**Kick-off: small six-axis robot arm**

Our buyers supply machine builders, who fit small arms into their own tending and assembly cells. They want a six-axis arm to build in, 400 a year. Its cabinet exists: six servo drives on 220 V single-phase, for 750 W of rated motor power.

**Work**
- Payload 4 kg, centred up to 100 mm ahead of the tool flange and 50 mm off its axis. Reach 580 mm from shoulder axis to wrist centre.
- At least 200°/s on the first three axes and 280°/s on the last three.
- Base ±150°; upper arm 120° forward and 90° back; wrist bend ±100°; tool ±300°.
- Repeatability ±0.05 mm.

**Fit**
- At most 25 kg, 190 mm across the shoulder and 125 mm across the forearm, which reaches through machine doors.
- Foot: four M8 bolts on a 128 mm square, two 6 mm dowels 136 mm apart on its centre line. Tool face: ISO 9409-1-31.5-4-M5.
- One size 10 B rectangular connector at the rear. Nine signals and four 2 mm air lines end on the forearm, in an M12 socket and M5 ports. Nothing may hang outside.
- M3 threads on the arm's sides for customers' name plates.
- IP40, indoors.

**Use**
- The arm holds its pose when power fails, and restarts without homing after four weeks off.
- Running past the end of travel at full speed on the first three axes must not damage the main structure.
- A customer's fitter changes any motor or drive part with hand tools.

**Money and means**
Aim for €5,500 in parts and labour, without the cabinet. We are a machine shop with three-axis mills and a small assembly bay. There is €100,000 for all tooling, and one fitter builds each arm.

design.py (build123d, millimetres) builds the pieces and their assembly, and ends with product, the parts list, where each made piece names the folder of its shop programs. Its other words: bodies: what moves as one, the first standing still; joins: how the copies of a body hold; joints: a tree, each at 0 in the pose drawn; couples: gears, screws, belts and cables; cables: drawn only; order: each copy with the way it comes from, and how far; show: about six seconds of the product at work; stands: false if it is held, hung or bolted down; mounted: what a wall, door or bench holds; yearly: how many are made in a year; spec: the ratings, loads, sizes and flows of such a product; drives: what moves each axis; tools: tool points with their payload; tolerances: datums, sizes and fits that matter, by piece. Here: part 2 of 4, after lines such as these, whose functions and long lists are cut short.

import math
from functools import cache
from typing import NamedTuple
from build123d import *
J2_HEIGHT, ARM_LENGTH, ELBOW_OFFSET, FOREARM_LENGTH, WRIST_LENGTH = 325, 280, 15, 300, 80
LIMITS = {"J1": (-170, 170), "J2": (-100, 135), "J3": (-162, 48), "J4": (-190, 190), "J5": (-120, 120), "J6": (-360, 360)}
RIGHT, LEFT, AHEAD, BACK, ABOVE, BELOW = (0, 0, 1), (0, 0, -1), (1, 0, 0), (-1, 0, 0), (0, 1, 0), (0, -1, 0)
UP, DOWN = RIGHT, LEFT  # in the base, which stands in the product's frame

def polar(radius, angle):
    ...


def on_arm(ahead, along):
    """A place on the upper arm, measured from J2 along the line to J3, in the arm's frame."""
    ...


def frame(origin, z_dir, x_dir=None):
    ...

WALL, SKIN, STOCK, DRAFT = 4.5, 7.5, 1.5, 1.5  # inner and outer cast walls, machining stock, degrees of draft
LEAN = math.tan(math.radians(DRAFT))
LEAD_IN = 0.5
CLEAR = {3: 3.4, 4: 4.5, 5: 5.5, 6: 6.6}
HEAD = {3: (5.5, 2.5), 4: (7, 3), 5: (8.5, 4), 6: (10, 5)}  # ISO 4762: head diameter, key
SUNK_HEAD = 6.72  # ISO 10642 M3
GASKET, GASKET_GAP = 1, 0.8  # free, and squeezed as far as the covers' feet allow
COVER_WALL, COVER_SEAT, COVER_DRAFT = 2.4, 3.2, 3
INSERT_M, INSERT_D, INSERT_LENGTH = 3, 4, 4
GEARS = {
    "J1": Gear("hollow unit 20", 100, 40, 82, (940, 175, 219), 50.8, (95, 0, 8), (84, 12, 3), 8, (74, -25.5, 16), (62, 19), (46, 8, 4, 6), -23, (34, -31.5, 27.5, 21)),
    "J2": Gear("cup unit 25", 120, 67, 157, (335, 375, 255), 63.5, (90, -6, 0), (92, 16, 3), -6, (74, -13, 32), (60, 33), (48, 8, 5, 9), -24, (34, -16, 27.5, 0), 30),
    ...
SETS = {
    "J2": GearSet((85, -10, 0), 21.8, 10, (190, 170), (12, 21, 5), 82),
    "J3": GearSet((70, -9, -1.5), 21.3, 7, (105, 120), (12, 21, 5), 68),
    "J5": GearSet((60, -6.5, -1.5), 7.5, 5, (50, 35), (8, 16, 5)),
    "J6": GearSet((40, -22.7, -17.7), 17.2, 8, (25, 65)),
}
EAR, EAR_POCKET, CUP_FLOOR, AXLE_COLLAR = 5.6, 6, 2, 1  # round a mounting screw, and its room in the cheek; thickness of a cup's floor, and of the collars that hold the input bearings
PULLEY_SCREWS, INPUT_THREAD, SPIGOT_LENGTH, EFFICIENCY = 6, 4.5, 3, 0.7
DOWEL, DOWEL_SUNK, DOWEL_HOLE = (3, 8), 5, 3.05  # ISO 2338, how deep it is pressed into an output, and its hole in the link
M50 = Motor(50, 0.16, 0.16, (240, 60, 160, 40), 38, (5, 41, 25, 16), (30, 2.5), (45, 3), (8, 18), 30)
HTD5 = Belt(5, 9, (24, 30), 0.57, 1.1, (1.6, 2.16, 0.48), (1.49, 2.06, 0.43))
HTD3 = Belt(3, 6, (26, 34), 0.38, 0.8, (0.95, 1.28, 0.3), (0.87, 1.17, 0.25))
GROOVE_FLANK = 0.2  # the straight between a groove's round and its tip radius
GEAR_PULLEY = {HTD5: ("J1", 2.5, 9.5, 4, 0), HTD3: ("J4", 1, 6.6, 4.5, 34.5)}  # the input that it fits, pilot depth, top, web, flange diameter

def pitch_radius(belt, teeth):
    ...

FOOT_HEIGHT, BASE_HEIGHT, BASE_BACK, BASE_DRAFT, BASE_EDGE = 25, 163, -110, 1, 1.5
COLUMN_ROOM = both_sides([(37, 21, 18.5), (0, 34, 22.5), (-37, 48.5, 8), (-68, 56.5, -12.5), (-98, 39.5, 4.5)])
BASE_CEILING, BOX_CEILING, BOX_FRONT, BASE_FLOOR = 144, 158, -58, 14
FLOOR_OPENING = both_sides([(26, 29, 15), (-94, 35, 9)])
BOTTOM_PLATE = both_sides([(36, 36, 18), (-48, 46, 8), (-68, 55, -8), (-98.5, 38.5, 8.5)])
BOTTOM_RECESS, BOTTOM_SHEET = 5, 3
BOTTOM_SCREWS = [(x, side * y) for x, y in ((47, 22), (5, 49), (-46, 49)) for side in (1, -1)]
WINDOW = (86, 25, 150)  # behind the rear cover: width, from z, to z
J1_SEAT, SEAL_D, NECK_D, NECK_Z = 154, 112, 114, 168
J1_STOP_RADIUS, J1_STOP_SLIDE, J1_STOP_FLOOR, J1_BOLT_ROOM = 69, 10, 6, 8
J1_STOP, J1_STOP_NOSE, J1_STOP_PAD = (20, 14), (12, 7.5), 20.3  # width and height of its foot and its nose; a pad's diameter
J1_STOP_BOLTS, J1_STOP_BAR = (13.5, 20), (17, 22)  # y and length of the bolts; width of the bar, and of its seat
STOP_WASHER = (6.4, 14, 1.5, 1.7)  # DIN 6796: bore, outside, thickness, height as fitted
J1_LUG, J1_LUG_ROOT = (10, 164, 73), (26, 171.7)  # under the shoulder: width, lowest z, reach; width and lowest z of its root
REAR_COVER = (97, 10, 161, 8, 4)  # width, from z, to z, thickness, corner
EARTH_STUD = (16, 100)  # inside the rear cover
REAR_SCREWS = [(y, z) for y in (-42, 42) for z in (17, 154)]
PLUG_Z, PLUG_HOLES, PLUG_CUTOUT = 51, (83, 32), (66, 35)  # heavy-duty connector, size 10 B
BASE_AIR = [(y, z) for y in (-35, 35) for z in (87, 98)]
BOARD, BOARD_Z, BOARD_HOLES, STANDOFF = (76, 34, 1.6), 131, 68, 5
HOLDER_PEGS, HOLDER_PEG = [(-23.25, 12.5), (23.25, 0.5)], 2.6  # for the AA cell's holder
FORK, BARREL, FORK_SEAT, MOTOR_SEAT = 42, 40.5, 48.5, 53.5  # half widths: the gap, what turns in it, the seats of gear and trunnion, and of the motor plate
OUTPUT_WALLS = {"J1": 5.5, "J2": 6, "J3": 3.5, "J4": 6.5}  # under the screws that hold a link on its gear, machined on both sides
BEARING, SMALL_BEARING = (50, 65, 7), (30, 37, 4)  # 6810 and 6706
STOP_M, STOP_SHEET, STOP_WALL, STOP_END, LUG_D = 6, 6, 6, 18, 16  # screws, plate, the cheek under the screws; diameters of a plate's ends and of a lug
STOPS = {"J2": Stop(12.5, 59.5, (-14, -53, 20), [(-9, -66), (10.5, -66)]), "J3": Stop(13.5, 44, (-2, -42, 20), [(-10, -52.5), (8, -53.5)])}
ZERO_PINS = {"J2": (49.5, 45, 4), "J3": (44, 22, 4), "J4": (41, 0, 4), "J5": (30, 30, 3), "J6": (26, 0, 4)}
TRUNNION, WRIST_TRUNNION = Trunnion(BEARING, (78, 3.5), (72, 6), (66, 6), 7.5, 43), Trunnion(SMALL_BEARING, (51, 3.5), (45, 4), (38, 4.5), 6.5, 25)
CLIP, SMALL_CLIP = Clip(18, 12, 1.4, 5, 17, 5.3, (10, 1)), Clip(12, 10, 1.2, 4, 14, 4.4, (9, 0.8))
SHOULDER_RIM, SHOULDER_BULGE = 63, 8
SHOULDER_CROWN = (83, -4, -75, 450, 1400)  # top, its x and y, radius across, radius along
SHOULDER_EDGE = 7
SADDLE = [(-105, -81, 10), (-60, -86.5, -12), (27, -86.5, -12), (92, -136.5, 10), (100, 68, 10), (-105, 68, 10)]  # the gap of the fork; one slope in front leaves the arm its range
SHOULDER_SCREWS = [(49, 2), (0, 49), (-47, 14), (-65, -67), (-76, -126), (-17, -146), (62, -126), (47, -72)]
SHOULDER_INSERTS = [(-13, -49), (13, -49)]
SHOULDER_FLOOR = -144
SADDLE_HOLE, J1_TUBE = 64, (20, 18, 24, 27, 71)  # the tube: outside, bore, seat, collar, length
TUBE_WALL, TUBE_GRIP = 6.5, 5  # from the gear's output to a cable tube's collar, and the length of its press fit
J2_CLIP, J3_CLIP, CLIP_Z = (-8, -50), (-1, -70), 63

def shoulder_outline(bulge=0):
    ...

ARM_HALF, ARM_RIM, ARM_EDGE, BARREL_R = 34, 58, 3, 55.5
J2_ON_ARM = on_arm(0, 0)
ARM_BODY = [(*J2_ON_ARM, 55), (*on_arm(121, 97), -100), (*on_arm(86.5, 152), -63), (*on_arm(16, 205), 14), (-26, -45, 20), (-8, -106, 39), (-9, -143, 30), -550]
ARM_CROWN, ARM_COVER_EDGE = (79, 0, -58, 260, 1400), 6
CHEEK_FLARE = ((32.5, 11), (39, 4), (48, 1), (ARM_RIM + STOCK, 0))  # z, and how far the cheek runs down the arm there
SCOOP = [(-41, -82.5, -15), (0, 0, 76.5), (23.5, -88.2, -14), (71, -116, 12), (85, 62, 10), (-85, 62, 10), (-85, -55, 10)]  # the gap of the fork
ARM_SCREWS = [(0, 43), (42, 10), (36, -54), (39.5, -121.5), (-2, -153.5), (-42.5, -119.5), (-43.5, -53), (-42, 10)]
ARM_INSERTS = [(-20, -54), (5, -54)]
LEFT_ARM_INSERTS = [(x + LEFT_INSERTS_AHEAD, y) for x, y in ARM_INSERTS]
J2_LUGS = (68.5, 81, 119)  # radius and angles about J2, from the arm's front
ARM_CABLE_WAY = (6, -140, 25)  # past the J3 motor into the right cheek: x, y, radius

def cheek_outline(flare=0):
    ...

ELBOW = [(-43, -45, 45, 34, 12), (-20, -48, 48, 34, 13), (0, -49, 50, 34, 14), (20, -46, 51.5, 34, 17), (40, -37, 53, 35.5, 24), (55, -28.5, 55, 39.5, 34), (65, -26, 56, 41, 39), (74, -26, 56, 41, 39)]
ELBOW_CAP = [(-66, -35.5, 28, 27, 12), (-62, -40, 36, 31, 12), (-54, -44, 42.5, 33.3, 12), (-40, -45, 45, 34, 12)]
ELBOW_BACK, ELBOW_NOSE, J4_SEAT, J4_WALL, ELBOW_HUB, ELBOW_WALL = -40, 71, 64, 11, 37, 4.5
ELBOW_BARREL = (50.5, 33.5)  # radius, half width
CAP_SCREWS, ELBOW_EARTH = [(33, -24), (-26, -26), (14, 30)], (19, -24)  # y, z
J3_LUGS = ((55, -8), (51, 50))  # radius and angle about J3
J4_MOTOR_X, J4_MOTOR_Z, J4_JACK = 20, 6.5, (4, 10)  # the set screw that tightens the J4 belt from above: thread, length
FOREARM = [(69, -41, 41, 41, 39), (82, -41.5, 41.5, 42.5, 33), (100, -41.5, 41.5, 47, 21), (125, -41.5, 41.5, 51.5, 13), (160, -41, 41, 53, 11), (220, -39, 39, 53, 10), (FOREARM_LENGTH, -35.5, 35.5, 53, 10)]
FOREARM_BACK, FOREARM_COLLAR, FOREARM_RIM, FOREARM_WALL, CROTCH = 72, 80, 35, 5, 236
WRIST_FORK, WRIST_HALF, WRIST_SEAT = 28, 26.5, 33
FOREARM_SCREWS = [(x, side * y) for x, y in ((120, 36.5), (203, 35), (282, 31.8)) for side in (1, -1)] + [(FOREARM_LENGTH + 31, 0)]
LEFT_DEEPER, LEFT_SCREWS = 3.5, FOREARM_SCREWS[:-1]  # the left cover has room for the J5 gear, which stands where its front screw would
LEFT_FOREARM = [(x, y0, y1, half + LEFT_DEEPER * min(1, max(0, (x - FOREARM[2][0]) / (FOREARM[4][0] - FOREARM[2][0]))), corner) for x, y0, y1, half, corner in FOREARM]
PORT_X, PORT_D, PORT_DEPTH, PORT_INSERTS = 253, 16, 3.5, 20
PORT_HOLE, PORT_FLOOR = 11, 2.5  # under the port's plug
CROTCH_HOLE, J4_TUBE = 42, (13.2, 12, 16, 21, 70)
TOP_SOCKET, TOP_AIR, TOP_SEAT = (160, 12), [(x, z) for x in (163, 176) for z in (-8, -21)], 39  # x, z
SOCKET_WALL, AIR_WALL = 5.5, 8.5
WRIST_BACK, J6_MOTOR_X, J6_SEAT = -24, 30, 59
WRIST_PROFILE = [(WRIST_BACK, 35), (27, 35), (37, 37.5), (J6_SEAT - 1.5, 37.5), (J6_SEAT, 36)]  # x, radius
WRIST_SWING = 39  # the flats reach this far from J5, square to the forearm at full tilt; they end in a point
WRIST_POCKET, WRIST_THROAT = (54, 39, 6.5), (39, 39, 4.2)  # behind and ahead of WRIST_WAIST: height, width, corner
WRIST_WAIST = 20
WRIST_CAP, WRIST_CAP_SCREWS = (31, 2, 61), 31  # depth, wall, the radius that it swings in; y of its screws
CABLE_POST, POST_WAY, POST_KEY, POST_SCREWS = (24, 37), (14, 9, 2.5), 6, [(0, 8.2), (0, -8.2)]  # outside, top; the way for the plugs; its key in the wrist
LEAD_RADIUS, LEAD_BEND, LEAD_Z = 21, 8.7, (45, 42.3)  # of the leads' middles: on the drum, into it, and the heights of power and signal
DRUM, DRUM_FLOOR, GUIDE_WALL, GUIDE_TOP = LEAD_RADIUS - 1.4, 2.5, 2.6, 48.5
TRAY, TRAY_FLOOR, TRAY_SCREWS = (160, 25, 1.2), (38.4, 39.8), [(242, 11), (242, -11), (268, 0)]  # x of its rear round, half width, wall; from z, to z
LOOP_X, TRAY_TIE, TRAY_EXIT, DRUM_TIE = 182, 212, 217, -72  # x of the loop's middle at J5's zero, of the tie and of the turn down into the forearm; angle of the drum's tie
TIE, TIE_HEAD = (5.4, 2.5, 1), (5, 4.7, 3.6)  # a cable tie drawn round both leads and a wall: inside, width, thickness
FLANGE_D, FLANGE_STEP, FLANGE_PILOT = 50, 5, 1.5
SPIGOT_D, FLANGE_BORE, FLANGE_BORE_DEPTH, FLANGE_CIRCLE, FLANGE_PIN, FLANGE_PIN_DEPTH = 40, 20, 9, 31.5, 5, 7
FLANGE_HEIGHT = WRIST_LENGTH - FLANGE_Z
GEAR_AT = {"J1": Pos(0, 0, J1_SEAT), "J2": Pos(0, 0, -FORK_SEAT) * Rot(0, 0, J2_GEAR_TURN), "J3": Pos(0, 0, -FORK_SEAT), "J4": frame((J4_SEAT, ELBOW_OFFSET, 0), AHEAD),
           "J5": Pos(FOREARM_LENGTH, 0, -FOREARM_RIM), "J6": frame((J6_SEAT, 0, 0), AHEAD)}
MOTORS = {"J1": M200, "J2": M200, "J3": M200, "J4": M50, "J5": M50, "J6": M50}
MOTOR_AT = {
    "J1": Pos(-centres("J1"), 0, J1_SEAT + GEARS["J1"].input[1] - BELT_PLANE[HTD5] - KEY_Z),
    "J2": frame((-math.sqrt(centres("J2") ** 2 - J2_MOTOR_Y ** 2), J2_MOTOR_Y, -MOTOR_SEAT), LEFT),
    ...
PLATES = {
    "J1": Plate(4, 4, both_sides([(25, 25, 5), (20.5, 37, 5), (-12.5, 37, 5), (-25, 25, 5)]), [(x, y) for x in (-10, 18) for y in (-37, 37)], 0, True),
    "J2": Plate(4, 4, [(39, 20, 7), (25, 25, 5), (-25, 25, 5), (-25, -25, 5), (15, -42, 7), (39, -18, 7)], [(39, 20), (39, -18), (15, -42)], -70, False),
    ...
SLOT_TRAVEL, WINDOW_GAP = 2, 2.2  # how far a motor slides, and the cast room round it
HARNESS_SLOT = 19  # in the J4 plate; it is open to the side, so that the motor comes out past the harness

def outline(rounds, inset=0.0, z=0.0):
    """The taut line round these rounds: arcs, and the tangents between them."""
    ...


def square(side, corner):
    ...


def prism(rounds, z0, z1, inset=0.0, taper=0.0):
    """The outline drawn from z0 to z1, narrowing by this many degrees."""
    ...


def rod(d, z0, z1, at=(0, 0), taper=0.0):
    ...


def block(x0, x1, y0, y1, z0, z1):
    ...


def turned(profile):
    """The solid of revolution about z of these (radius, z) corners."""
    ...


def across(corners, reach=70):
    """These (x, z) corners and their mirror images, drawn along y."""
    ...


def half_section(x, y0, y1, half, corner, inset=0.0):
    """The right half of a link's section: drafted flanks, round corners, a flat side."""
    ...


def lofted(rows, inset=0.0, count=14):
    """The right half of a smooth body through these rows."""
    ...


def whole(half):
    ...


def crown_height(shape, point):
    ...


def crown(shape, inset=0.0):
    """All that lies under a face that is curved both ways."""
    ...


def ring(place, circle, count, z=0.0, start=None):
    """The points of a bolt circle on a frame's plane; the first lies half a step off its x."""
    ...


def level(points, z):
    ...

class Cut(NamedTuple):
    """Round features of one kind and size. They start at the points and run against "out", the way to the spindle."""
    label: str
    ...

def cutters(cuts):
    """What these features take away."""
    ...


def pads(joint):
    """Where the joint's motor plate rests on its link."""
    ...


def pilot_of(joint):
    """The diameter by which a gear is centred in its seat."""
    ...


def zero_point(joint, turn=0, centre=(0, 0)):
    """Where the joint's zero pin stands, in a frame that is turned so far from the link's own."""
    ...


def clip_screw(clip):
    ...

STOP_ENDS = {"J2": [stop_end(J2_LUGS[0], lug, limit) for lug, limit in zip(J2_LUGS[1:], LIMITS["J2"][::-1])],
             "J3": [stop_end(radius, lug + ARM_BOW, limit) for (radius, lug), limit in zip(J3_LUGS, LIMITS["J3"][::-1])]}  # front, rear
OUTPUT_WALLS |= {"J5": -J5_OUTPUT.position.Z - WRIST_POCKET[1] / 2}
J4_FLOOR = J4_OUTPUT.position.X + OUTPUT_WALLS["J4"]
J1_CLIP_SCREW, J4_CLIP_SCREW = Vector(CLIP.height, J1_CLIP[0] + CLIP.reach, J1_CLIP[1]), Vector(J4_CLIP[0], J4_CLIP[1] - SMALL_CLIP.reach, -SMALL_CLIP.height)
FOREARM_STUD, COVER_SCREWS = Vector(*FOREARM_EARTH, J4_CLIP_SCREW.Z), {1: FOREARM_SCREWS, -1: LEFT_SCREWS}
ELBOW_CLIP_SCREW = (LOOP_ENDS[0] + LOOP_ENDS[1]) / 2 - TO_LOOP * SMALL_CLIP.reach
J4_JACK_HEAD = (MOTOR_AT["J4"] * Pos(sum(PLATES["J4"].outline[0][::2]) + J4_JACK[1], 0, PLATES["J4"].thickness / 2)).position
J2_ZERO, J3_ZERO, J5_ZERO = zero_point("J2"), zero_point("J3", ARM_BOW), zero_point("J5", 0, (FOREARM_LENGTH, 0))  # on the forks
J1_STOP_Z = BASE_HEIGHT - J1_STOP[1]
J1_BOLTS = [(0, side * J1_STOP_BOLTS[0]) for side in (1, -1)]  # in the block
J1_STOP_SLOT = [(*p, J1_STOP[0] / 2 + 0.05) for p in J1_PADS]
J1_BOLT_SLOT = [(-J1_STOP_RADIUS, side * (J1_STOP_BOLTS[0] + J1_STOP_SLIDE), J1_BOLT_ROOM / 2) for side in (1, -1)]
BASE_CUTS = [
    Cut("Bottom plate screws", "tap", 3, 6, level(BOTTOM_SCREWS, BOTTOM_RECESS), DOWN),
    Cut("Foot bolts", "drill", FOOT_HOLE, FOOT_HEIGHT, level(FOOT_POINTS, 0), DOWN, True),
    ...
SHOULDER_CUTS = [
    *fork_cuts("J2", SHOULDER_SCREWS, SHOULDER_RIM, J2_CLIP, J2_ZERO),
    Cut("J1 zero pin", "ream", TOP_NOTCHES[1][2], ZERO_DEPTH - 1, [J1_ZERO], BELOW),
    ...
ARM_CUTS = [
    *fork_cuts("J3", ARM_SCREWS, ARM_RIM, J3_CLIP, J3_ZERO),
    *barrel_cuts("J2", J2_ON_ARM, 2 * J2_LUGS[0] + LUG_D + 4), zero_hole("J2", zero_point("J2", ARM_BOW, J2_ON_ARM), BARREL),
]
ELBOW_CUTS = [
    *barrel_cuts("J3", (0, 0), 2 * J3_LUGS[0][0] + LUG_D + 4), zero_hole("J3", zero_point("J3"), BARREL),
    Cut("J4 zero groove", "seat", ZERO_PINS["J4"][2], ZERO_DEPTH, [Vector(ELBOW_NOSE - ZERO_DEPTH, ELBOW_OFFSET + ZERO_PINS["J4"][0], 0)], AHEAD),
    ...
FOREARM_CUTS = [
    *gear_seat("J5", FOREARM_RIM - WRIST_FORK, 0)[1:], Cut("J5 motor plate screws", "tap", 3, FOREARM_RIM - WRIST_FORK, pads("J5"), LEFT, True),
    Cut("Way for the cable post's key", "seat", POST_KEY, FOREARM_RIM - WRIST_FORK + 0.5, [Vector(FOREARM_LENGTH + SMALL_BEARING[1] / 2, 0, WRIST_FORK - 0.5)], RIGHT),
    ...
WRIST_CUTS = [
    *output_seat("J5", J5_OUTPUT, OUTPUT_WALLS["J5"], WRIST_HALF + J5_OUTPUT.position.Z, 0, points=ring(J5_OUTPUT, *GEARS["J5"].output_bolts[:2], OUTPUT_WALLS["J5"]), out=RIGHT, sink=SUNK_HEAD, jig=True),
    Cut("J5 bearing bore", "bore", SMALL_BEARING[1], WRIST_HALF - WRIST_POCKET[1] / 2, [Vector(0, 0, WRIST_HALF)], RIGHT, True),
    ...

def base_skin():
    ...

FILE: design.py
@cache
def base_core():
    width, low, high = WINDOW
    with BuildPart() as core:
        add(prism(COLUMN_ROOM, BASE_FLOOR, BOX_CEILING))
        add(block(BOX_FRONT, 70, -70, 70, BASE_CEILING, BASE_HEIGHT), mode=Mode.SUBTRACT)  # the gear's floor
        add(prism(FLOOR_OPENING, -22, BASE_FLOOR + 1))
        add(block(BASE_BACK - 22, BASE_BACK + 14, -width / 2, width / 2, low, high))
        add(rod(GEARS["J1"].body[0] - 4, BASE_CEILING - 1, J1_SEAT + STOCK))
        add(rod(SEAL_D - 4, J1_SEAT + STOCK, BASE_HEIGHT + 15, taper=3))
        for p in pads("J1"):  # brackets for the motor plate
            add(prism([(p.X, p.Y, 5), (p.X, p.Y * 1.7, 4)], p.Z + 2, p.Z + 14), mode=Mode.SUBTRACT)
            add(rod(9, p.Z - STOCK, p.Z + 3, (p.X, p.Y)), mode=Mode.SUBTRACT)
        add([frame((BASE_BACK, y, z), AHEAD) * rod(11, 0, 14) for y, z in REAR_SCREWS], mode=Mode.SUBTRACT)
        add(prism(J1_STOP_SLOT, BASE_HEIGHT, J1_STOP_Z - J1_STOP_FLOOR - STOCK, -WALL - 2, DRAFT), mode=Mode.SUBTRACT)  # for the stop
        add(block(-J1_STOP_RADIUS, BOX_FRONT, -70, 70, J1_STOP_Z - J1_STOP_FLOOR - STOCK, BASE_HEIGHT), mode=Mode.SUBTRACT)
        add(frame(J1_CLIP_SCREW, BACK) * rod(15, -45, 0, taper=2), mode=Mode.SUBTRACT)  # for the cable clip
    return core.part


def make_base():
    with BuildPart() as base:
        add(base_skin())
        add(base_core(), mode=Mode.SUBTRACT)
        add(block(BASE_BACK, 100, -100, 100, 0, 200), mode=Mode.INTERSECT)  # foot and rear face, milled
        add(prism(BOTTOM_PLATE, -1, BOTTOM_RECESS, -0.5), mode=Mode.SUBTRACT)
        add([prism(J1_STOP_SLOT, J1_STOP_Z, BASE_HEIGHT + 1), prism(J1_BOLT_SLOT, J1_STOP_Z - J1_STOP_FLOOR - 1, J1_STOP_Z + 1)], mode=Mode.SUBTRACT)
        add(cutters(BASE_CUTS), mode=Mode.SUBTRACT)
    return base.part


def shoulder_drum(inset, half):
    return whole(Solid.make_loft([outline(shoulder_outline(SHOULDER_BULGE * (1 - (z / SHOULDER_RIM) ** 2)), inset + z * LEAN, z) for z in (0, half / 2, half)]))


def fork_bosses(joint, screws, rim, clip, zero):
    """What stands on the walls inside both cheeks of a fork."""
    top, (x, y, z) = FORK_SEAT + STOCK, clip_screw(clip)
    return [rod(GEARS[joint].bolts[0] + 13, -FORK, -top), rod(TRUNNION.flange[0], FORK, top), rod(12, FORK, z, (x, y)),
            *(rod(HEAD[STOP_M][0] + 4, side * FORK, side * (FORK + STOP_WALL + STOCK), p) for p in STOPS[joint].screws for side in (1, -1)),
            *(rod(10, -FORK, -MOTOR_SEAT - STOCK, (p.X, p.Y)) for p in pads(joint)), rod(9.6, FORK + 1, rim + STOCK, zero),
            *(rod(9.6, side * (FORK + 1), side * (rim + STOCK), p) for p in screws for side in (1, -1))]


def motor_window(joint, back=16, front=8, corner=6):
    return MOTOR_AT[joint] * prism(square(MOTORS[joint].side + 2 * WINDOW_GAP, corner), -back, front)


def fork_bores(joint):
    return [rod(pilot_of(joint) - 4, 1 - FORK, -FORK_SEAT - 3), rod(TRUNNION.pilot[0] - 4, FORK - 1, FORK_SEAT + 3)]


@cache
def shoulder_skin():
    width, lowest, reach = J1_LUG
    neck = frame((0, -J2_HEIGHT, 0), ABOVE)
    with BuildPart() as skin:
        add(shoulder_drum(0, SHOULDER_RIM + STOCK))
        add(neck * rod(NECK_D, NECK_Z - 4, NECK_Z + 8))
        for wide, low, proud in ((width, lowest - STOCK, 0), (*J1_LUG_ROOT, 0.5)):  # the J1 stop lug and its root
            add(across([(NECK_D / 2 - 3, wide / 2), (reach + proud - 1, wide / 2), (reach + proud, 0)], (NECK_Z + 13 - low) / 2).moved(Pos(0, (NECK_Z + 13 + low) / 2 - J2_HEIGHT)))
    return skin.part


@cache
def shoulder_core():
    floor = frame((0, SHOULDER_FLOOR, 0), ABOVE)
    with BuildPart() as core:
        add(shoulder_drum(SKIN, SHOULDER_RIM + 16))
        add(prism(SADDLE, -FORK - WALL, FORK + WALL, -WALL), mode=Mode.SUBTRACT)
        add(block(-100, 100, -170, -60, -FORK - WALL, -FORK).cut(motor_window("J2")), mode=Mode.SUBTRACT)  # the wall that carries the motor
        add([*fork_bosses("J2", SHOULDER_SCREWS, SHOULDER_RIM, J2_CLIP, J2_ZERO), floor * rod(82, -8, 0)], mode=Mode.SUBTRACT)
        add([prism(SADDLE, -FORK, FORK), *fork_bores("J2"), floor * rod(SADDLE_HOLE, 55, 75)])
        add([motor_window("J2", MOTOR_SEAT - FORK, SHOULDER_RIM + STOCK - MOTOR_SEAT), motor_window("J2", 84, 0, 12)])  # for the motor's flange, and for its grooved case
    return core.part


def make_shoulder():
    with BuildPart() as shoulder:
        add(shoulder_skin())
        add(shoulder_core(), mode=Mode.SUBTRACT)
        add(block(-100, 100, -200, 100, -SHOULDER_RIM, SHOULDER_RIM), mode=Mode.INTERSECT)  # the rims, milled
        add(cutters(SHOULDER_CUTS), mode=Mode.SUBTRACT)
    return shoulder.part


@cache
def arm_skin():
    radius, *angles = J2_LUGS
    with BuildPart() as skin:
        extrude(Face(outline(ARM_BODY)), amount=ARM_HALF, taper=DRAFT)
        fillet(skin.faces().sort_by(Axis.Z)[-1].edges(), ARM_EDGE)
        add(Solid.make_loft([outline(cheek_outline(flare), z * LEAN, z) for z, flare in CHEEK_FLARE]))
        add(rod(2 * BARREL_R, 0, BARREL + STOCK, J2_ON_ARM, DRAFT))
        add([rod(LUG_D + 0.5, ARM_HALF - 4, BARREL + STOCK, on_arm(*polar(radius, angle)), 2) for angle in angles])  # the J2 stop lugs
        mirror(about=Plane.XY)
    return skin.part


def barrel_boss(joint, centre):
    inner = GEARS[joint].output[1] - FORK_SEAT + OUTPUT_WALLS[joint] + STOCK
    return rod(GEARS[joint].body[0] + 11, -BARREL, inner, centre)


def barrel_bores(joint, centre):
    floor = GEARS[joint].output[1] - FORK_SEAT - STOCK
    return [rod(GEARS[joint].spigot - 4, floor + 14, floor - 1, centre), rod(GEARS[joint].body[0] - 2, floor, -BARREL - 16, centre, 2), rod(BEARING[1] - 5, 27, BARREL + 16, centre, 2)]


def cheek_rooms():
    return [prism(cheek_outline(), side * (FORK - 1), side * (ARM_RIM + 16), SKIN - 2, DRAFT) for side in (1, -1)]


@cache
def arm_core():
    inner = ARM_HALF - SKIN + 1.5
    with BuildPart() as core:
        add(prism(ARM_BODY, -inner, inner, SKIN + 0.5))
        add(prism(ARM_BODY, -FORK, FORK, SKIN + 0.5) & prism(cheek_outline(), -FORK, FORK, SKIN - 1))
        add([*cheek_rooms(), rod(2 * ARM_CABLE_WAY[2], inner - 1, FORK, ARM_CABLE_WAY[:2], 42) & prism(ARM_BODY, 0, FORK, SKIN + 1)])
        add(prism(SCOOP, -FORK - WALL, FORK + WALL, -WALL), mode=Mode.SUBTRACT)
        add(block(-70, 70, -170, -50, -FORK - WALL, 1 - FORK).cut(motor_window("J3")), mode=Mode.SUBTRACT)  # the wall that carries the motor
        add([*fork_bosses("J3", ARM_SCREWS, ARM_RIM, J3_CLIP, J3_ZERO), barrel_boss("J2", J2_ON_ARM)], mode=Mode.SUBTRACT)
        add([prism(SCOOP, -FORK, FORK), *fork_bores("J3"), *barrel_bores("J2", J2_ON_ARM), motor_window("J3", 79, -6)])
    return core.part


def make_upper_arm():
    with BuildPart() as arm:
        add(arm_skin())
        add(arm_core(), mode=Mode.SUBTRACT)
        add(block(-150, 150, -400, 100, -ARM_RIM, ARM_RIM), mode=Mode.INTERSECT)  # the rims, milled
        add(cutters(ARM_CUTS), mode=Mode.SUBTRACT)
    return arm.part


@cache
def elbow_skin():
    with BuildPart() as skin:
        add(lofted(ELBOW))
        add(rod(2 * ELBOW_BARREL[0], 0, ELBOW_BARREL[1], taper=DRAFT) & block(-20, 60, -60, 0, 0, 60))
        add(rod(2 * ELBOW_HUB + 1, 20, BARREL + STOCK, taper=DRAFT))
        add([rod(LUG_D + 1.3, 18, BARREL + STOCK, polar(*lug), 2) for lug in J3_LUGS])  # the J3 stop lugs
        mirror(about=Plane.XY)
        add(rod(10, 28, BARREL + STOCK, zero_point("J3"), 2))
    return skin.part


@cache
def elbow_core():
    gear, axis = GEARS["J4"], GEAR_AT["J4"]
    with BuildPart() as core:
        add(whole(lofted([(ELBOW[0][0] - 15, *ELBOW[0][1:]), *ELBOW], ELBOW_WALL)))
        add([barrel_boss("J3", (0, 0)).cut(axis * rod(GEAR_PULLEY[HTD3][4] + 3.5, J4_MOTOR_X + 3.5 - J4_SEAT, 0)), axis * rod(110, -J4_WALL, 20)], mode=Mode.SUBTRACT)  # clear of the J4 belt
        add(frame(J4_JACK_HEAD, BELOW) * rod(10, -1, J4_JACK[1] - 2), mode=Mode.SUBTRACT)
        for p in pads("J4"):  # ribs for the motor plate
            outward = (p - Vector(p.X, ELBOW_OFFSET, 0)).normalized()
            add(frame(p, AHEAD, outward) * prism([(0, 0, 3.5), (24, 0, 3)], 2, 13).fuse(rod(6.6, -STOCK, 3)), mode=Mode.SUBTRACT)
        for (y, z), radius in (*((p, 3.3) for p in CAP_SCREWS), (ELBOW_EARTH, 4.5)):
            add(frame((ELBOW[0][0], y, z), AHEAD, RIGHT if z > 0 else LEFT) * prism([(0, 0, radius), (11, 0, radius + 0.3)], 0, 15), mode=Mode.SUBTRACT)
        add([*barrel_bores("J3", (0, 0)), axis * rod(gear.body[0] - 4, -J4_WALL - 1, STOCK), axis * rod(gear.flange[0] - 4, STOCK, 26)])
    return core.part


def make_elbow_housing():
    with BuildPart() as elbow:
        add(elbow_skin())
        add(elbow_core(), mode=Mode.SUBTRACT)
        add(block(ELBOW_BACK, ELBOW_NOSE, -70, 70, -60, 60), mode=Mode.INTERSECT)  # both ends, milled
        add(cutters(ELBOW_CUTS), mode=Mode.SUBTRACT)
    return elbow.part


@cache
def forearm_half(inset=0.0, rows=tuple(FOREARM)):
    """The right half of the forearm with its cover: a loft, and a half turn of its last section round J5."""
    last = Face(half_section(*rows[-1], inset)).split(Plane.ZX)
    return lofted(rows, inset, 20).fuse(Solid.revolve(last, 180, Axis((FOREARM_LENGTH, 0, 0), LEFT)))


def forearm_ends(stock=0.0):
    """What the covers and the J4 seam leave of the forearm."""
    back, collar, rim = FOREARM_BACK - stock, FOREARM_COLLAR + stock, FOREARM_RIM + stock
    return across([*[(back - stock * 0.8, 0)] * bool(stock), (back, 46), (collar - stock / 3, 46), (collar, rim), (FOREARM_LENGTH + 50, rim)])


@cache
def forearm_skin():
    with BuildPart() as skin:
        add(whole(forearm_half()))
        add(forearm_ends(STOCK), mode=Mode.INTERSECT)
    return skin.part


@cache
def forearm_core():
    wall, top, axis = WRIST_FORK + FOREARM_WALL - 0.5, FOREARM_RIM + STOCK, (FOREARM_LENGTH, 0)
    gap = [(CROTCH + 8, 50, 8), (CROTCH + 8, -50, 8), (FOREARM_LENGTH + 46, -50, 8), (FOREARM_LENGTH + 46, 50, 8)]
    with BuildPart() as core:
        add(whole(forearm_half(FOREARM_WALL)))
        add(block(0, J4_FLOOR + STOCK, -60, 60, -60, 60), mode=Mode.SUBTRACT)
        add(prism(gap, -wall, wall, -FOREARM_WALL), mode=Mode.SUBTRACT)  # the crotch
        add([block(TOP_AIR[0][0] - 6, TOP_AIR[-1][0] + 6, TOP_SEAT - AIR_WALL, 60, TOP_AIR[-1][1] - 6, TOP_AIR[0][1] + 6),
             frame((TOP_SOCKET[0], TOP_SEAT, TOP_SOCKET[1]), ABOVE) * rod(24, -SOCKET_WALL, 9)], mode=Mode.SUBTRACT)  # pads for the air ports and the socket
        add([Pos(p) * prism([(0, 0, 4.5), (0, -14, 5.5)], 0, -11) for p in (J4_CLIP_SCREW, FOREARM_STUD)], mode=Mode.SUBTRACT)  # lugs for the cable clip and the earth wire
        add(block(172, CROTCH, -60, 60, -wall, -WRIST_FORK).cut(motor_window("J5", 9)), mode=Mode.SUBTRACT)  # the wall that carries the motor
        add([rod(GEARS["J5"].flange[0] + 4, -WRIST_FORK, -top, axis), rod(WRIST_TRUNNION.flange[0], WRIST_FORK, WRIST_SEAT + STOCK, axis), *(rod(8, -WRIST_FORK, -top, (p.X, p.Y)) for p in pads("J5")),
             rod(8, WRIST_FORK, top, J5_ZERO), *(rod(8, WRIST_FORK, top, p) for p in TRAY_SCREWS),
             *(rod(7, side * (WRIST_FORK - 4 * (p[0] < CROTCH)), side * top, p) for side, points in COVER_SCREWS.items() for p in points)], mode=Mode.SUBTRACT)
        add([prism(gap, -WRIST_FORK, WRIST_FORK), rod(GEARS["J5"].body[0] - 4, -20, -top - 1, axis), rod(WRIST_TRUNNION.pilot[0] - 4, 20, top + 1, axis),
             frame((CROTCH, 0, 0), AHEAD) * rod(CROTCH_HOLE - 4, -6, 2)])
    return core.part


def make_forearm():
    with BuildPart() as forearm:
        add(forearm_skin())
        add(forearm_core(), mode=Mode.SUBTRACT)
        add(forearm_ends(), mode=Mode.INTERSECT)  # rims and collar, milled
        add(cutters(FOREARM_CUTS), mode=Mode.SUBTRACT)
    return forearm.part


# ================================================================ moulded covers, cut from the links' skins
class Cover(NamedTuple):
    """A right-hand cover: what the cavity forms, what the core forms, the z at which they part, its feet, and the room for these in its gasket."""
    outside: Part
    room: Part
    rim: float
    feet: list
    notches: list

def crowned(rounds, rim, top, edge, inset=0.0):
    base = rim + GASKET_GAP - bool(inset)
    with BuildPart() as solid:
        add(prism(rounds, base, base + 26, rim * LEAN + inset, COVER_DRAFT))
        add(crown(top, inset), mode=Mode.INTERSECT)
        fillet(solid.faces().sort_by(Axis.Z)[-1].edges(), edge - inset)
    return solid.part


def dressed(outside, room, rim, top, screws, m, inserts, port=None):
    """Adds the screw pockets with the feet that their screws clamp, the insert bosses and the port."""
    base, pocket = rim + GASKET_GAP, HEAD[m][0] / 2 + 0.5
    edge = outside.faces().sort_by(Axis.Z)[0].outer_wire()
    ends = [Vector(*p, base) + (edge.closest_points(Vertex(*p, base))[0] - Vector(*p, base)).normalized() * 14 for p in screws]

    def notches(radius, z):
        grown = radius + (top + 1 - z) * math.tan(math.radians(2))
        return [prism([(*p, grown), (end.X, end.Y, grown)], top + 1, z, taper=2) for p, end in zip(screws, ends)]

    with BuildPart() as cavity:
        add(outside)
        add(notches(pocket, base + COVER_SEAT), mode=Mode.SUBTRACT)
        add([rod(INSERT_D, top + 1, z - INSERT_LENGTH - 0.3, (x, y)) for x, y, z in inserts], mode=Mode.SUBTRACT)
        if port:
            add([rod(PORT_D + 0.3, top + 1, top - PORT_DEPTH, port, 1), rod(PORT_HOLE + 0.1, top - PORT_DEPTH, top - PORT_DEPTH - PORT_FLOOR, port, 1)], mode=Mode.SUBTRACT)
    with BuildPart() as core:
        add(room)
        add(notches(pocket + 1.8, base - 2), mode=Mode.SUBTRACT)
        add([rod(8, top, z - INSERT_LENGTH - 1.9, (x, y), 2) for x, y, z in inserts], mode=Mode.SUBTRACT)
        if port:
            add(rod(PORT_D + 4, top, top - PORT_DEPTH - PORT_FLOOR, port, 2), mode=Mode.SUBTRACT)
        add([rod(CLEAR[m], base - 1, base + COVER_SEAT, p) for p in screws])
    return Cover(cavity.part, core.part, base, [rod(HEAD[m][0], base, rim, p, COVER_DRAFT) for p in screws],
                 [prism([(*p, pocket - 0.3), (end.X, end.Y, pocket - 0.3)], 0, GASKET) for p, end in zip(screws, ends)])


INSERT_SUNK = 0.3
SHOULDER_BOSSES, ARM_BOSSES, LEFT_ARM_BOSSES = ([(*p, crown_height(shape, p) - INSERT_SUNK) for p in points]
                                                for shape, points in ((SHOULDER_CROWN, SHOULDER_INSERTS), (ARM_CROWN, ARM_INSERTS), (ARM_CROWN, LEFT_ARM_INSERTS)))
FOREARM_BOSSES, LEFT_BOSSES = ([(PORT_X, side * PORT_INSERTS, rows[-1][3] - INSERT_SUNK) for side in (1, -1)] for rows in (FOREARM, LEFT_FOREARM))


@cache
def shoulder_cover():
    shape = (shoulder_outline(), SHOULDER_RIM, SHOULDER_CROWN, SHOULDER_EDGE)
    return dressed(crowned(*shape), crowned(*shape, COVER_WALL), SHOULDER_RIM, SHOULDER_CROWN[0], SHOULDER_SCREWS, 4, SHOULDER_BOSSES)


def arm_lid(bosses):
    shape = (cheek_outline(), ARM_RIM, ARM_CROWN, ARM_COVER_EDGE)
    return dressed(crowned(*shape), crowned(*shape, COVER_WALL), ARM_RIM, ARM_CROWN[0], ARM_SCREWS, 4, bosses)


@cache
def arm_cover():
    return arm_lid(ARM_BOSSES)


@cache
def arm_belt_cover():
    return arm_lid(LEFT_ARM_BOSSES)


def forearm_lid(rows, screws, bosses):
    def beyond(x, z):
        return prism([(x + 5, 65, 5), (x + 5, -65, 5), (400, -65, 5), (400, 65, 5)], z, z + 24, taper=COVER_DRAFT)

    back, base = FOREARM_COLLAR + 0.4, FOREARM_RIM + GASKET_GAP
    outside, room = forearm_half(0, tuple(rows)) & beyond(back, base), forearm_half(COVER_WALL, tuple(rows)) & beyond(back + COVER_WALL, base - 1)
    return dressed(outside, room, FOREARM_RIM, rows[-1][3], screws, 3, bosses, (PORT_X, 0))


@cache
def forearm_cover():
    return forearm_lid(FOREARM, FOREARM_SCREWS, FOREARM_BOSSES)


@cache
def deep_forearm_cover():
    return forearm_lid(LEFT_FOREARM, LEFT_SCREWS, LEFT_BOSSES)


@cache
def shell(cover):
    with BuildPart() as moulding:
        add([cover().outside, *cover().feet])
        add(cover().room, mode=Mode.SUBTRACT)
    return moulding.part


def left_shell(cover):
    with BuildPart() as moulding:
        add(shell(cover))
        mirror(about=Plane.XY, mode=Mode.REPLACE)
    return moulding.part


def gasket(cover):
    with BuildPart() as sheet:
        rim = shell(cover).faces().filter_by(Plane.XY).filter_by_position(Axis.Z, cover().rim - 0.1, cover().rim + 0.1).sort_by(SortBy.AREA)[-1]
        extrude(rim.moved(Pos(0, 0, -cover().rim)), amount=GASKET, dir=RIGHT)
        add(cover().notches, mode=Mode.SUBTRACT)
    return sheet.part


def make_right_shoulder_cover():
    return shell(shoulder_cover)


def make_left_shoulder_cover():
    return left_shell(shoulder_cover)


def make_right_arm_cover():
    return shell(arm_cover)


def make_left_arm_cover():
    return left_shell(arm_belt_cover)


def make_forearm_cover():
    return shell(forearm_cover)


def make_left_forearm_cover():
    return left_shell(deep_forearm_cover)


def make_shoulder_gasket():
    return gasket(shoulder_cover)


def make_arm_gasket():
    return gasket(arm_cover)


def make_forearm_gasket():
    return gasket(forearm_cover)


def make_left_forearm_gasket():
    return gasket(deep_forearm_cover)


def cap_screw_seats(places, depth, bore=6.4):
    """Inside a BuildPart: counterbores and holes for a cap's M3 screws."""
    add([place * rod(bore, COVER_SEAT, depth) for place in places], mode=Mode.SUBTRACT)
    add([place * rod(CLEAR[3], -1, depth) for place in places], mode=Mode.SUBTRACT)


def make_elbow_cap():
    places = [frame((ELBOW_BACK, y, z), BACK) for y, z in CAP_SCREWS]
    room = whole(lofted([(x + COVER_WALL, *rest) for x, *rest in ELBOW_CAP], COVER_WALL - 0.4, 7)).cut(*(place * rod(12, -4, 30) for place in places))
    with BuildPart() as cap:
        add(whole(lofted(ELBOW_CAP, 0, 7)))
        add(room, mode=Mode.SUBTRACT)
        cap_screw_seats(places, 30, 8.6)
    return cap.part


def make_wrist_cap():
    (depth, wall, swing), radius = WRIST_CAP, WRIST_PROFILE[0][1]
    places = [Pos(side * WRIST_CAP_SCREWS, 0, 0) for side in (1, -1)]
    with BuildSketch() as plan:
        Circle(radius)
        Rectangle(3 * radius, 2 * WRIST_HALF - 5, mode=Mode.INTERSECT)
        fillet(plan.vertices(), 8)
    with BuildPart() as cap:
        extrude(plan.sketch, amount=depth)
        fillet(cap.faces().sort_by(Axis.Z)[-1].edges(), 4)
        add(frame((0, 0, WRIST_BACK), ABOVE) * rod(2 * swing, -radius, radius), mode=Mode.INTERSECT)
        with BuildSketch():
            RectangleRounded(WRIST_POCKET[0] - 2, WRIST_POCKET[1] + 1, 8)
        extrude(amount=depth - wall, mode=Mode.SUBTRACT)
        cap_screw_seats(places, depth + 1)
    return cap.part


def make_cable_post():
    """It turns with the wrist, shut in between the J6 motor and the support bearing, and leads the J6 leads out through the trunnion."""
    (outside, top), radius = CABLE_POST, SMALL_BEARING[1] / 2
    low, high = M50.side / 2, WRIST_HALF - SMALL_BEARING[2] - 0.2
    with BuildPart() as post:
        with BuildSketch(Plane.XY.offset(low)):
            Circle(radius - 0.25)
            with Locations((radius, 0)):
                Circle(POST_KEY / 2 - 0.25)
        extrude(amount=high - low)
        add(rod(2 * radius - 3, high - 0.8, high), mode=Mode.SUBTRACT)  # clear of the inner ring
        add(turned(chamfered([(0, low), (outside / 2, low), (outside / 2, top, 0.4), (0, top)])))
        with BuildSketch(Plane.XY.offset(low)):
            RectangleRounded(*POST_WAY)
        extrude(amount=top - low, mode=Mode.SUBTRACT)
        add([rod(INSERT_D, top, top - INSERT_LENGTH - 1, p) for p in POST_SCREWS], mode=Mode.SUBTRACT)
    return post.part


TIE_MIDDLE = (DRUM - GUIDE_WALL + TIE[0] / 2, sum(LEAD_Z) / 2 + 0.05)  # its radius and its z
AT_DRUM_TIE = Rot(0, 0, DRUM_TIE) * Pos(TIE_MIDDLE[0], 0, TIE_MIDDLE[1])
AT_TRAY_TIE = Pos(TRAY_TIE, -TIE_MIDDLE[0], TIE_MIDDLE[1]) * Rot(0, 0, -90)


def tie_slots():
    """The ways for a tie through a guide wall, under and over the leads."""
    half, wide = TIE[0] / 2, TIE[1] / 2 + 0.3
    return [block(-half - 1, half, -wide, wide, -half - TIE[2] - 0.2, -half), block(-half - 1, half, -wide, wide, half, half + 4)]


def make_cable_drum():
    """The leads come in over a round guide, which runs out into its rim."""
    base, floor, turn = CABLE_POST[1], CABLE_POST[1] + DRUM_FLOOR, LEAD_BEND - LEAD_RADIUS
    guide = DRUM + turn
    with BuildPart() as drum:
        add(turned(chamfered([(0, base), (DRUM, base, 1.2), (DRUM, GUIDE_TOP), (DRUM - GUIDE_WALL, GUIDE_TOP), (DRUM - GUIDE_WALL, floor), (0, floor)])))
        with BuildSketch(Plane.XY.offset(floor)):  # the gap in the rim
            Polygon((0, 0), (-2 * DRUM, -1.2 * DRUM), (0, -2 * DRUM), align=None)
        extrude(amount=GUIDE_TOP - floor, mode=Mode.SUBTRACT)
        with BuildSketch(Plane.XY.offset(floor)):
            with Locations((0, turn)):
                Circle(guide)
                Circle(guide - GUIDE_WALL, mode=Mode.SUBTRACT)
            with Locations((0, turn + guide / 2)):
                Rectangle(2 * guide, 2 * guide, align=Align.MAX, mode=Mode.INTERSECT)
        extrude(amount=GUIDE_TOP - floor)
        with BuildSketch(Plane.XY.offset(base)):
            RectangleRounded(*POST_WAY)
            with Locations(*POST_SCREWS):
                Circle(CLEAR[3] / 2)
        extrude(amount=DRUM_FLOOR, mode=Mode.SUBTRACT)
        add([AT_DRUM_TIE * slot for slot in tie_slots()], mode=Mode.SUBTRACT)
    return drum.part


def make_cable_tray():
    """A dish under the right forearm cover. The leads run between its rim and an island, through which the J5 encoder stands."""
    (rear, half, wall), (low, floor), encoder = TRAY, TRAY_FLOOR, MOTOR_AT["J5"].position.X
    dish, island = ([(FOREARM_LENGTH, 0, radius), (x, 0, radius)] for x, radius in ((rear, half), (encoder, DRUM)))
    with BuildPart() as tray:
        add(prism(dish, low, GUIDE_TOP))
        add(prism(dish, floor, GUIDE_TOP, wall), mode=Mode.SUBTRACT)
        with BuildSketch(Plane.XY.offset(floor)):
            add(Face(outline(island)))
            add(Face(outline(island, GUIDE_WALL)), mode=Mode.SUBTRACT)
            with Locations((FOREARM_LENGTH - half, 0)):
                Rectangle(2 * half, 2 * half, align=(Align.MIN, Align.CENTER), mode=Mode.SUBTRACT)
        extrude(amount=GUIDE_TOP - floor)
        add([rod(8, FOREARM_RIM, low, p) for p in TRAY_SCREWS])
        add([rod(2 * DRUM + 1, low, floor, (FOREARM_LENGTH, 0)), rod(M50.encoder + 3.4, low, floor, (encoder, 0)), *(rod(CLEAR[3], FOREARM_RIM, floor, p) for p in TRAY_SCREWS)], mode=Mode.SUBTRACT)
        add([block(TRAY_TIE - 3, CROTCH - FOREARM_WALL, wall - half, -M50.encoder / 2, low, floor), *(AT_TRAY_TIE * slot for slot in tie_slots())], mode=Mode.SUBTRACT)  # the leads' way down
        add([rod(11, z - INSERT_LENGTH - 2.3, GUIDE_TOP, (x, y)) for x, y, z in FOREARM_BOSSES], mode=Mode.SUBTRACT)  # clear of the cover's bosses
    return tray.part


# ================================================================ turned and milled pieces
def wrist_flat():
    """The outline of the flats that let the wrist tilt between the forearm's cheeks."""
    tilt = math.radians(LIMITS["J5"][1])
    apex, end = WRIST_SWING / math.sin(tilt), J6_SEAT + 14
    spread = (end - apex) * -math.tan(tilt)
    return [(WRIST_BACK - 12, -50), (end, -50), (end, -spread), (apex, 0), (end, spread), (end, 50), (WRIST_BACK - 12, 50)]


def make_wrist_body():
    with BuildPart() as wrist:
        with BuildSketch():
            Polygon((WRIST_BACK, 0), *WRIST_PROFILE, (J6_SEAT, 0), align=None)
        revolve(axis=Axis.X)
        for side in (1, -1):
            with BuildSketch(Plane.XY.offset(side * WRIST_HALF)):
                Polygon(*wrist_flat(), align=None)
            extrude(amount=side * 15, mode=Mode.SUBTRACT)
        for pocket, end in ((WRIST_POCKET, WRIST_BACK), (WRIST_THROAT, J6_SEAT)):  # room for the J6 motor
            with BuildSketch(Plane.YZ.offset(WRIST_WAIST)):
                RectangleRounded(*pocket)
            extrude(amount=end - WRIST_WAIST, mode=Mode.SUBTRACT)
        add(cutters(WRIST_CUTS), mode=Mode.SUBTRACT)
    return wrist.part


def chamfered(corners):
    """(radius, z) corners; a third number is the size of that corner's chamfer."""
    out = []
    for before, (r, z, *size), after in zip(corners[-1:] + corners[:-1], corners, corners[1:] + corners[:1]):
        if not size:
            out.append((r, z))
        for other in (before, after) * len(size):
            span = math.dist((r, z), other[:2])
            out.append((r + (other[0] - r) * size[0] / span, z + (other[1] - z) * size[0] / span))
    return out


def flange_profile():
    pilot, floor = GEARS["J6"].output[0] / 2 + 0.005, FLANGE_HEIGHT - FLANGE_BORE_DEPTH
    return chamfered([(0, 0), (pilot, 0), (pilot, -FLANGE_PILOT, 0.3), (FLANGE_D / 2, -FLANGE_PILOT, 0.5), (FLANGE_D / 2, FLANGE_STEP, 1), (SPIGOT_D / 2, FLANGE_STEP),
                      (SPIGOT_D / 2, FLANGE_HEIGHT, 0.5), (FLANGE_BORE / 2, FLANGE_HEIGHT, 0.5), (FLANGE_BORE / 2, floor), (0, floor)])


FLANGE_SCREW_SEAT = FLANGE_HEIGHT - FLANGE_BORE_DEPTH
FLANGE_CUTS = [
    Cut("Tool screws", "tap", 5, FLANGE_HEIGHT + FLANGE_PILOT, ring(Location(), FLANGE_CIRCLE, 4, FLANGE_HEIGHT), UP, True),
    Cut("Tool dowel", "ream", FLANGE_PIN, FLANGE_PIN_DEPTH, ring(Location(), FLANGE_CIRCLE, 1, FLANGE_HEIGHT, 0), UP),
    Cut("J6 output screws", "drill", CLEAR[3], FLANGE_SCREW_SEAT, ring(Location(), *GEARS["J6"].output_bolts[:2], FLANGE_SCREW_SEAT), UP, True),
    Cut("J6 dowel", "ream", DOWEL_HOLE, DOWEL[1] - DOWEL_SUNK + 0.5, [Vector(GEARS["J6"].dowel, 0, 0)], DOWN),
    Cut("J6 zero notch", "seat", ZERO_PINS["J6"][2], FLANGE_STEP + FLANGE_PILOT + 0.3, level([zero_point("J6")], FLANGE_STEP + 0.3), DOWN),
]


def drilled(profile, cuts=()):
    with BuildPart() as piece:
        with BuildSketch(Plane.XZ):
            Polygon(*profile, align=None)
        revolve(axis=Axis.Z)
        if cuts:
            add(cutters(cuts), mode=Mode.SUBTRACT)
    return piece.part


def make_tool_flange():
    return drilled(flange_profile(), FLANGE_CUTS)


STOP_BLOCK_FOOT, STOP_BAR = ([(*p, width / 2) for p in J1_BOLTS] for width in (J1_STOP[0], J1_STOP_BAR[0]))
STOP_BOLT_SEAT = J1_STOP[1] - STOP_M - STOP_WASHER[3]
STOP_BLOCK_CUTS = [Cut("Bolt heads", "spot", STOP_WASHER[1] + 0.5, J1_STOP[1] - STOP_BOLT_SEAT, level(J1_BOLTS, STOP_BOLT_SEAT), UP),
                   Cut("Bolts", "drill", STOP_WASHER[0], STOP_BOLT_SEAT, level(J1_BOLTS, STOP_BOLT_SEAT), UP, True)]


def make_j1_stop_block():
    with BuildPart() as stop:
        extrude(Face(outline(STOP_BLOCK_FOOT)), amount=J1_STOP[1])
        with BuildSketch(Plane.XY.offset(J1_STOP[1])):
            Circle(J1_STOP_NOSE[0] / 2)
        extrude(amount=J1_STOP_NOSE[1])
        chamfer(stop.faces().sort_by(Axis.Z)[-1].edges(), LEAD_IN)
        add(cutters(STOP_BLOCK_CUTS), mode=Mode.SUBTRACT)
    return stop.part


def trunnion_profile(trunnion):
    """Its flange lies on z = 0; the journal, k6 in its bearing, points to -z."""
    (journal, outside, width), (flange, thickness), (pilot, length) = trunnion.bearing, trunnion.flange, trunnion.pilot
    collar, end = journal / 2 + (outside - journal) / 8, -trunnion.shoulder - width
    return chamfered([(trunnion.bore / 2, end, 0.8), (journal / 2 + 0.005, end, 0.5), (journal / 2 + 0.005, -trunnion.shoulder), (collar, -trunnion.shoulder), (collar, -length),
                      (pilot / 2 - 0.01, -length, 0.5), (pilot / 2 - 0.01, 0), (flange / 2, 0, 0.3), (flange / 2, thickness, 0.5), (trunnion.bore / 2, thickness, 2)])


def trunnion_cuts(trunnion):
    circle, thickness = trunnion.bolts[0], trunnion.flange[1]
    return [Cut("Flange screws", "drill", CLEAR[3], thickness, ring(Location(), *trunnion.bolts, thickness), UP, True),
            *[Cut("Jack screws", "tap", 3, thickness, ring(Location(), circle, 2, thickness), UP, True)] * (trunnion is WRIST_TRUNNION)]  # two of its own screws push it out


def make_trunnion():
    return drilled(trunnion_profile(TRUNNION), trunnion_cuts(TRUNNION))


def make_wrist_trunnion():
    return drilled(trunnion_profile(WRIST_TRUNNION), trunnion_cuts(WRIST_TRUNNION))


def tube_profile(tube):
    """Its collar lies on z = 0, its seat is 0.05 tight in the link, and it hangs in the gear's hollow shaft."""
    outside, bore, seat, collar, length = tube
    return chamfered([(bore / 2, -length, 0.2), (outside / 2, -length, 0.2), (outside / 2, -TUBE_GRIP), (seat / 2 + 0.025, -TUBE_GRIP, 0.5), (seat / 2 + 0.025, 0), (collar / 2, 0), (collar / 2, 2.5, 0.4), (bore / 2, 2.5, 1.5)])


def make_j1_cable_tube():
    return drilled(tube_profile(J1_TUBE))


def make_j4_cable_tube():
    return drilled(tube_profile(J4_TUBE))


def tip_radius(belt, teeth):
    return pitch_radius(belt, teeth) - belt.cord


def groove_rounds(belt, teeth, angle=0):
    """The three rounds of an HTD groove at this angle: a tip radius, the groove, the other tip radius."""
    (radius, depth, tip), tips = belt.groove, tip_radius(belt, teeth)
    inner, outer = tips - depth + radius, tips - tip
    half = math.degrees(math.acos((inner ** 2 + outer ** 2 - (radius + tip) ** 2 - GROOVE_FLANK ** 2) / (2 * inner * outer)))
    return [(*polar(outer, angle - half), tip), (*polar(inner, angle), -radius), (*polar(outer, angle + half), tip)]


def toothed(belt, teeth):
    return [corner for k in range(teeth) for corner in groove_rounds(belt, teeth, 360 * k / teeth)]


def pulley_profile(belt):
    """A gear's pulley: its web lies on the input's face at z = 0, and a rim centres it. The screw heads lie sunk."""
    joint, pilot, top, web, flange = GEAR_PULLEY[belt]
    (shaft, _, circle, bore), tips = GEARS[joint].input, tip_radius(belt, belt.teeth[1])
    rim = [(flange / 2, -pilot), (flange / 2, 0), (tips, 0)] if flange else [(tips, -pilot)]
    return chamfered([(bore / 2 + 0.5, 0), (shaft / 2 + 0.01, 0), (shaft / 2 + 0.01, -pilot, 0.3), *rim, (tips, top), (circle / 2 + 3.1, top, 0.2), (circle / 2 + 3.1, web), (bore / 2 + 0.5, web)])


def pulley_cuts(belt):
    joint, _, _, web, _ = GEAR_PULLEY[belt]
    return [Cut("Screws", "drill", CLEAR[3], web, ring(Location(), GEARS[joint].input[2], PULLEY_SCREWS, web), UP, True)]


def gear_pulley(belt):
    _, pilot, top, _, flange = GEAR_PULLEY[belt]
    with BuildPart() as pulley:
        add(drilled(pulley_profile(belt), pulley_cuts(belt)))
        with BuildSketch(Plane.XY.offset(top)):
            Circle(tip_radius(belt, belt.teeth[1]) + 1)
            add(Face(outline(toothed(belt, belt.teeth[1]), 0.005)), mode=Mode.SUBTRACT)
        extrude(amount=-top if flange else -top - pilot, mode=Mode.SUBTRACT)
    return pulley.part


def make_large_gear_pulley():  # HTD 5M
    return gear_pulley(HTD5)


def make_small_gear_pulley():  # HTD 3M
    return gear_pulley(HTD3)


# The rear cover lies on z = 0 with its outside up; its x is the base's -y, its y the height.
AT_REAR = frame((BASE_BACK, 0, 0), BACK, BELOW)
PLUG_SCREWS = [(x * PLUG_HOLES[0] / 2, PLUG_Z + y * PLUG_HOLES[1] / 2) for x in (-1, 1) for y in (-1, 1)]
BOARD_POINTS = [(x * BOARD_HOLES / 2, 0) for x in (-1, 1)]
BOARD_SCREWS = [(x, BOARD_Z + y) for x, y in BOARD_POINTS]
REAR_CUTS = [
    Cut("Screw heads", "seat", 8, 5, level(REAR_SCREWS, 3.6), UP), Cut("Cover screws", "drill", CLEAR[4], 3.6, level(REAR_SCREWS, 3.6), UP, True),
    Cut("Connector screws", "tap", 4, REAR_COVER[3], level(PLUG_SCREWS, REAR_COVER[3]), UP, True),
    Cut("Air ports", "tap", 5, REAR_COVER[3], level(BASE_AIR, REAR_COVER[3]), UP, True),
    Cut("Earth stud", "tap", 4, REAR_COVER[3], level([EARTH_STUD], REAR_COVER[3]), UP, True),
    Cut("Standoffs", "tap", 3, 4.5, level(BOARD_SCREWS, 0), DOWN),
]


def rounded_box(width, low, high, corner):
    x = width / 2 - corner
    return [(x, high - corner, corner), (-x, high - corner, corner), (-x, low + corner, corner), (x, low + corner, corner)]


REAR_OUTLINE = rounded_box(*REAR_COVER[:3], REAR_COVER[4])
REAR_CUTOUT = rounded_box(PLUG_CUTOUT[0], PLUG_Z - PLUG_CUTOUT[1] / 2, PLUG_Z + PLUG_CUTOUT[1] / 2, 5.5)


def make_rear_cover():
    with BuildPart() as cover:
        extrude(Face(outline(REAR_OUTLINE)), amount=REAR_COVER[3])
        extrude(Face(outline(REAR_CUTOUT)), amount=REAR_COVER[3], mode=Mode.SUBTRACT)
        add(cutters(REAR_CUTS), mode=Mode.SUBTRACT)
    return cover.part


# ================================================================ sheet and board
def make_bottom_plate():
    with BuildPart() as plate:
        extrude(Face(outline(BOTTOM_PLATE)), amount=BOTTOM_SHEET)
        with Locations(*BOTTOM_SCREWS):
            Hole(CLEAR[3] / 2)
    return plate.part


def plate_cuts(joint):
    circle, m = MOTORS[joint].bolts
    thickness, post = PLATES[joint].thickness, (MOTOR_AT["J4"].inverse() * Pos(ELBOW_CLIP_SCREW)).position
    cuts = [Cut("Motor screws", "tap", m, thickness, ring(Location(), circle, 4, thickness), UP, True, jig=True)]
    return cuts + [Cut("Standoff", "tap", SMALL_CLIP.thread, thickness, [Vector(post.X, post.Y, thickness)], UP, True, jig=True)] * (joint == "J4")


def plate_sketch(joint):
    plate = PLATES[joint]
    with BuildSketch() as flat:
        add(Face(outline(plate.outline)))
        Circle(MOTORS[joint].pilot[0] / 2 + 0.15, mode=Mode.SUBTRACT)
        with Locations(*plate.slots):
            SlotCenterToCenter(SLOT_TRAVEL, CLEAR[plate.thread], rotation=plate.angle, mode=Mode.SUBTRACT)
        if joint == "J4":  # the harness passes here
            with Locations((ELBOW_OFFSET - MOTOR_AT[joint].position.Y, -J4_MOTOR_Z - HARNESS_SLOT)):
                SlotCenterToCenter(2 * HARNESS_SLOT, HARNESS_SLOT, rotation=90, mode=Mode.SUBTRACT)
    return flat.sketch


def motor_plate(joint):
    with BuildPart() as plate:
        extrude(plate_sketch(joint), amount=PLATES[joint].thickness)
        add(cutters(plate_cuts(joint)), mode=Mode.SUBTRACT)
    return plate.part


def make_j1_motor_plate():
    return motor_plate("J1")


def make_j2_motor_plate():
    return motor_plate("J2")


def make_j3_motor_plate():
    return motor_plate("J3")


def make_j4_motor_plate():
    return motor_plate("J4")


def make_j5_motor_plate():
    return motor_plate("J5")


def stop_threads(points):
    return Cut("Screws", "tap", STOP_M, STOP_SHEET, level(points, STOP_SHEET), UP, True, jig=True)


def stop_blank(joint):
    """The outline of a joint's stop plate, and its holes."""
    stop, (front, rear) = STOPS[joint], STOP_ENDS[joint]
    return ([(*rear, STOP_END / 2), stop.back, (*front, STOP_END / 2), -stop.hollow],
            [Cut("Arches", "drill", stop.hole, STOP_SHEET, level((front, rear), STOP_SHEET), UP, True, jig=True), stop_threads(stop.screws)])


BAR_BLANK = STOP_BAR, [stop_threads(J1_BOLTS)]


def stop_plate(rounds, cuts):
    with BuildPart() as plate:
        extrude(Face(outline(rounds)), amount=STOP_SHEET)
        add(cutters(cuts), mode=Mode.SUBTRACT)
    return plate.part


def make_j1_stop_bar():
    return stop_plate(*BAR_BLANK)


def make_j2_stop_plate():
    return stop_plate(*stop_blank("J2"))


def make_j3_stop_plate():
    return stop_plate(*stop_blank("J3"))


def make_battery_board():
    with BuildPart() as board:
        with BuildSketch():
            Rectangle(*BOARD[:2])
            with Locations(*BOARD_POINTS):
                Circle(1.6, mode=Mode.SUBTRACT)
            with Locations(*HOLDER_PEGS):
                Circle(HOLDER_PEG / 2, mode=Mode.SUBTRACT)
        extrude(amount=BOARD[2])
    return board.part


# ================================================================ bought parts
def hexagon(flats, z0, z1):
    with BuildPart() as solid:
        with BuildSketch(Plane.XY.offset(z0)):
            RegularPolygon(flats / 2, 6, major_radius=False)
        extrude(amount=z1 - z0)
    return solid.part


@cache
def screw(standard, m, length):
    """ISO 4762, 7380, 10642 or 4026, with its socket."""
    r, head, key = m / 2, HEAD[m][0] / 2, HEAD[m][1] if standard == 4762 else m / 2 if standard == 4026 else 2
    top = {4762: [(head, 0), (head, 0.9 * m), (head - 0.1 * m, m)], 7380: [(2.85, 0), (2.85, 0.25), (2.4, 1), (1.3, 1.65)], 10642: [(r, r - SUNK_HEAD / 2), (SUNK_HEAD / 2, 0)], 4026: []}[standard]
    side = [(r - 0.12 * m, -length), (r, 0.12 * m - length), *[(r, 0)] * (standard != 10642), *top]
    with BuildPart() as bolt:
        add(turned([(0, -length), *side, (0, side[-1][1])]))
        add(hexagon(key, side[-1][1] - (0.55 if standard == 4762 else 0.4) * m, side[-1][1]), mode=Mode.SUBTRACT)
    return bolt.part


def gear_inside(joint):
    """The flexspline's radius, its open end, the inside of its floor, and where it steps to the output's diameter."""
    gear = GEARS[joint]
    if joint in SETS:
        (_, back, front), depth = SETS[joint][:2]
        return gear.cup / 2, back + 0.3, front + depth - CUP_FLOOR, front + depth
    disc = gear.output[1] - gear.output_bolts[3] - 1.3
    return gear.cup / 2, gear.body[1] + 2.3, disc, disc


def roller_row(joint, play=0.0):
    """The crossed rollers are a square bead on the output, which runs in the housing's groove."""
    width = SETS[joint].rollers
    r, z, half = GEARS[joint].output[0] / 2, gear_inside(joint)[3] + width / 2, 0.3 * width + play
    return turned([(r - half, z), (r, z - half), (r + half, z), (r, z + half)])


def input_seats(joint):
    """The z from which each of the input's two bearings reaches toward the output."""
    return GEARS[joint].input[1] + AXLE_COLLAR, gear_inside(joint)[2] - AXLE_COLLAR - SETS[joint].bearing[2]
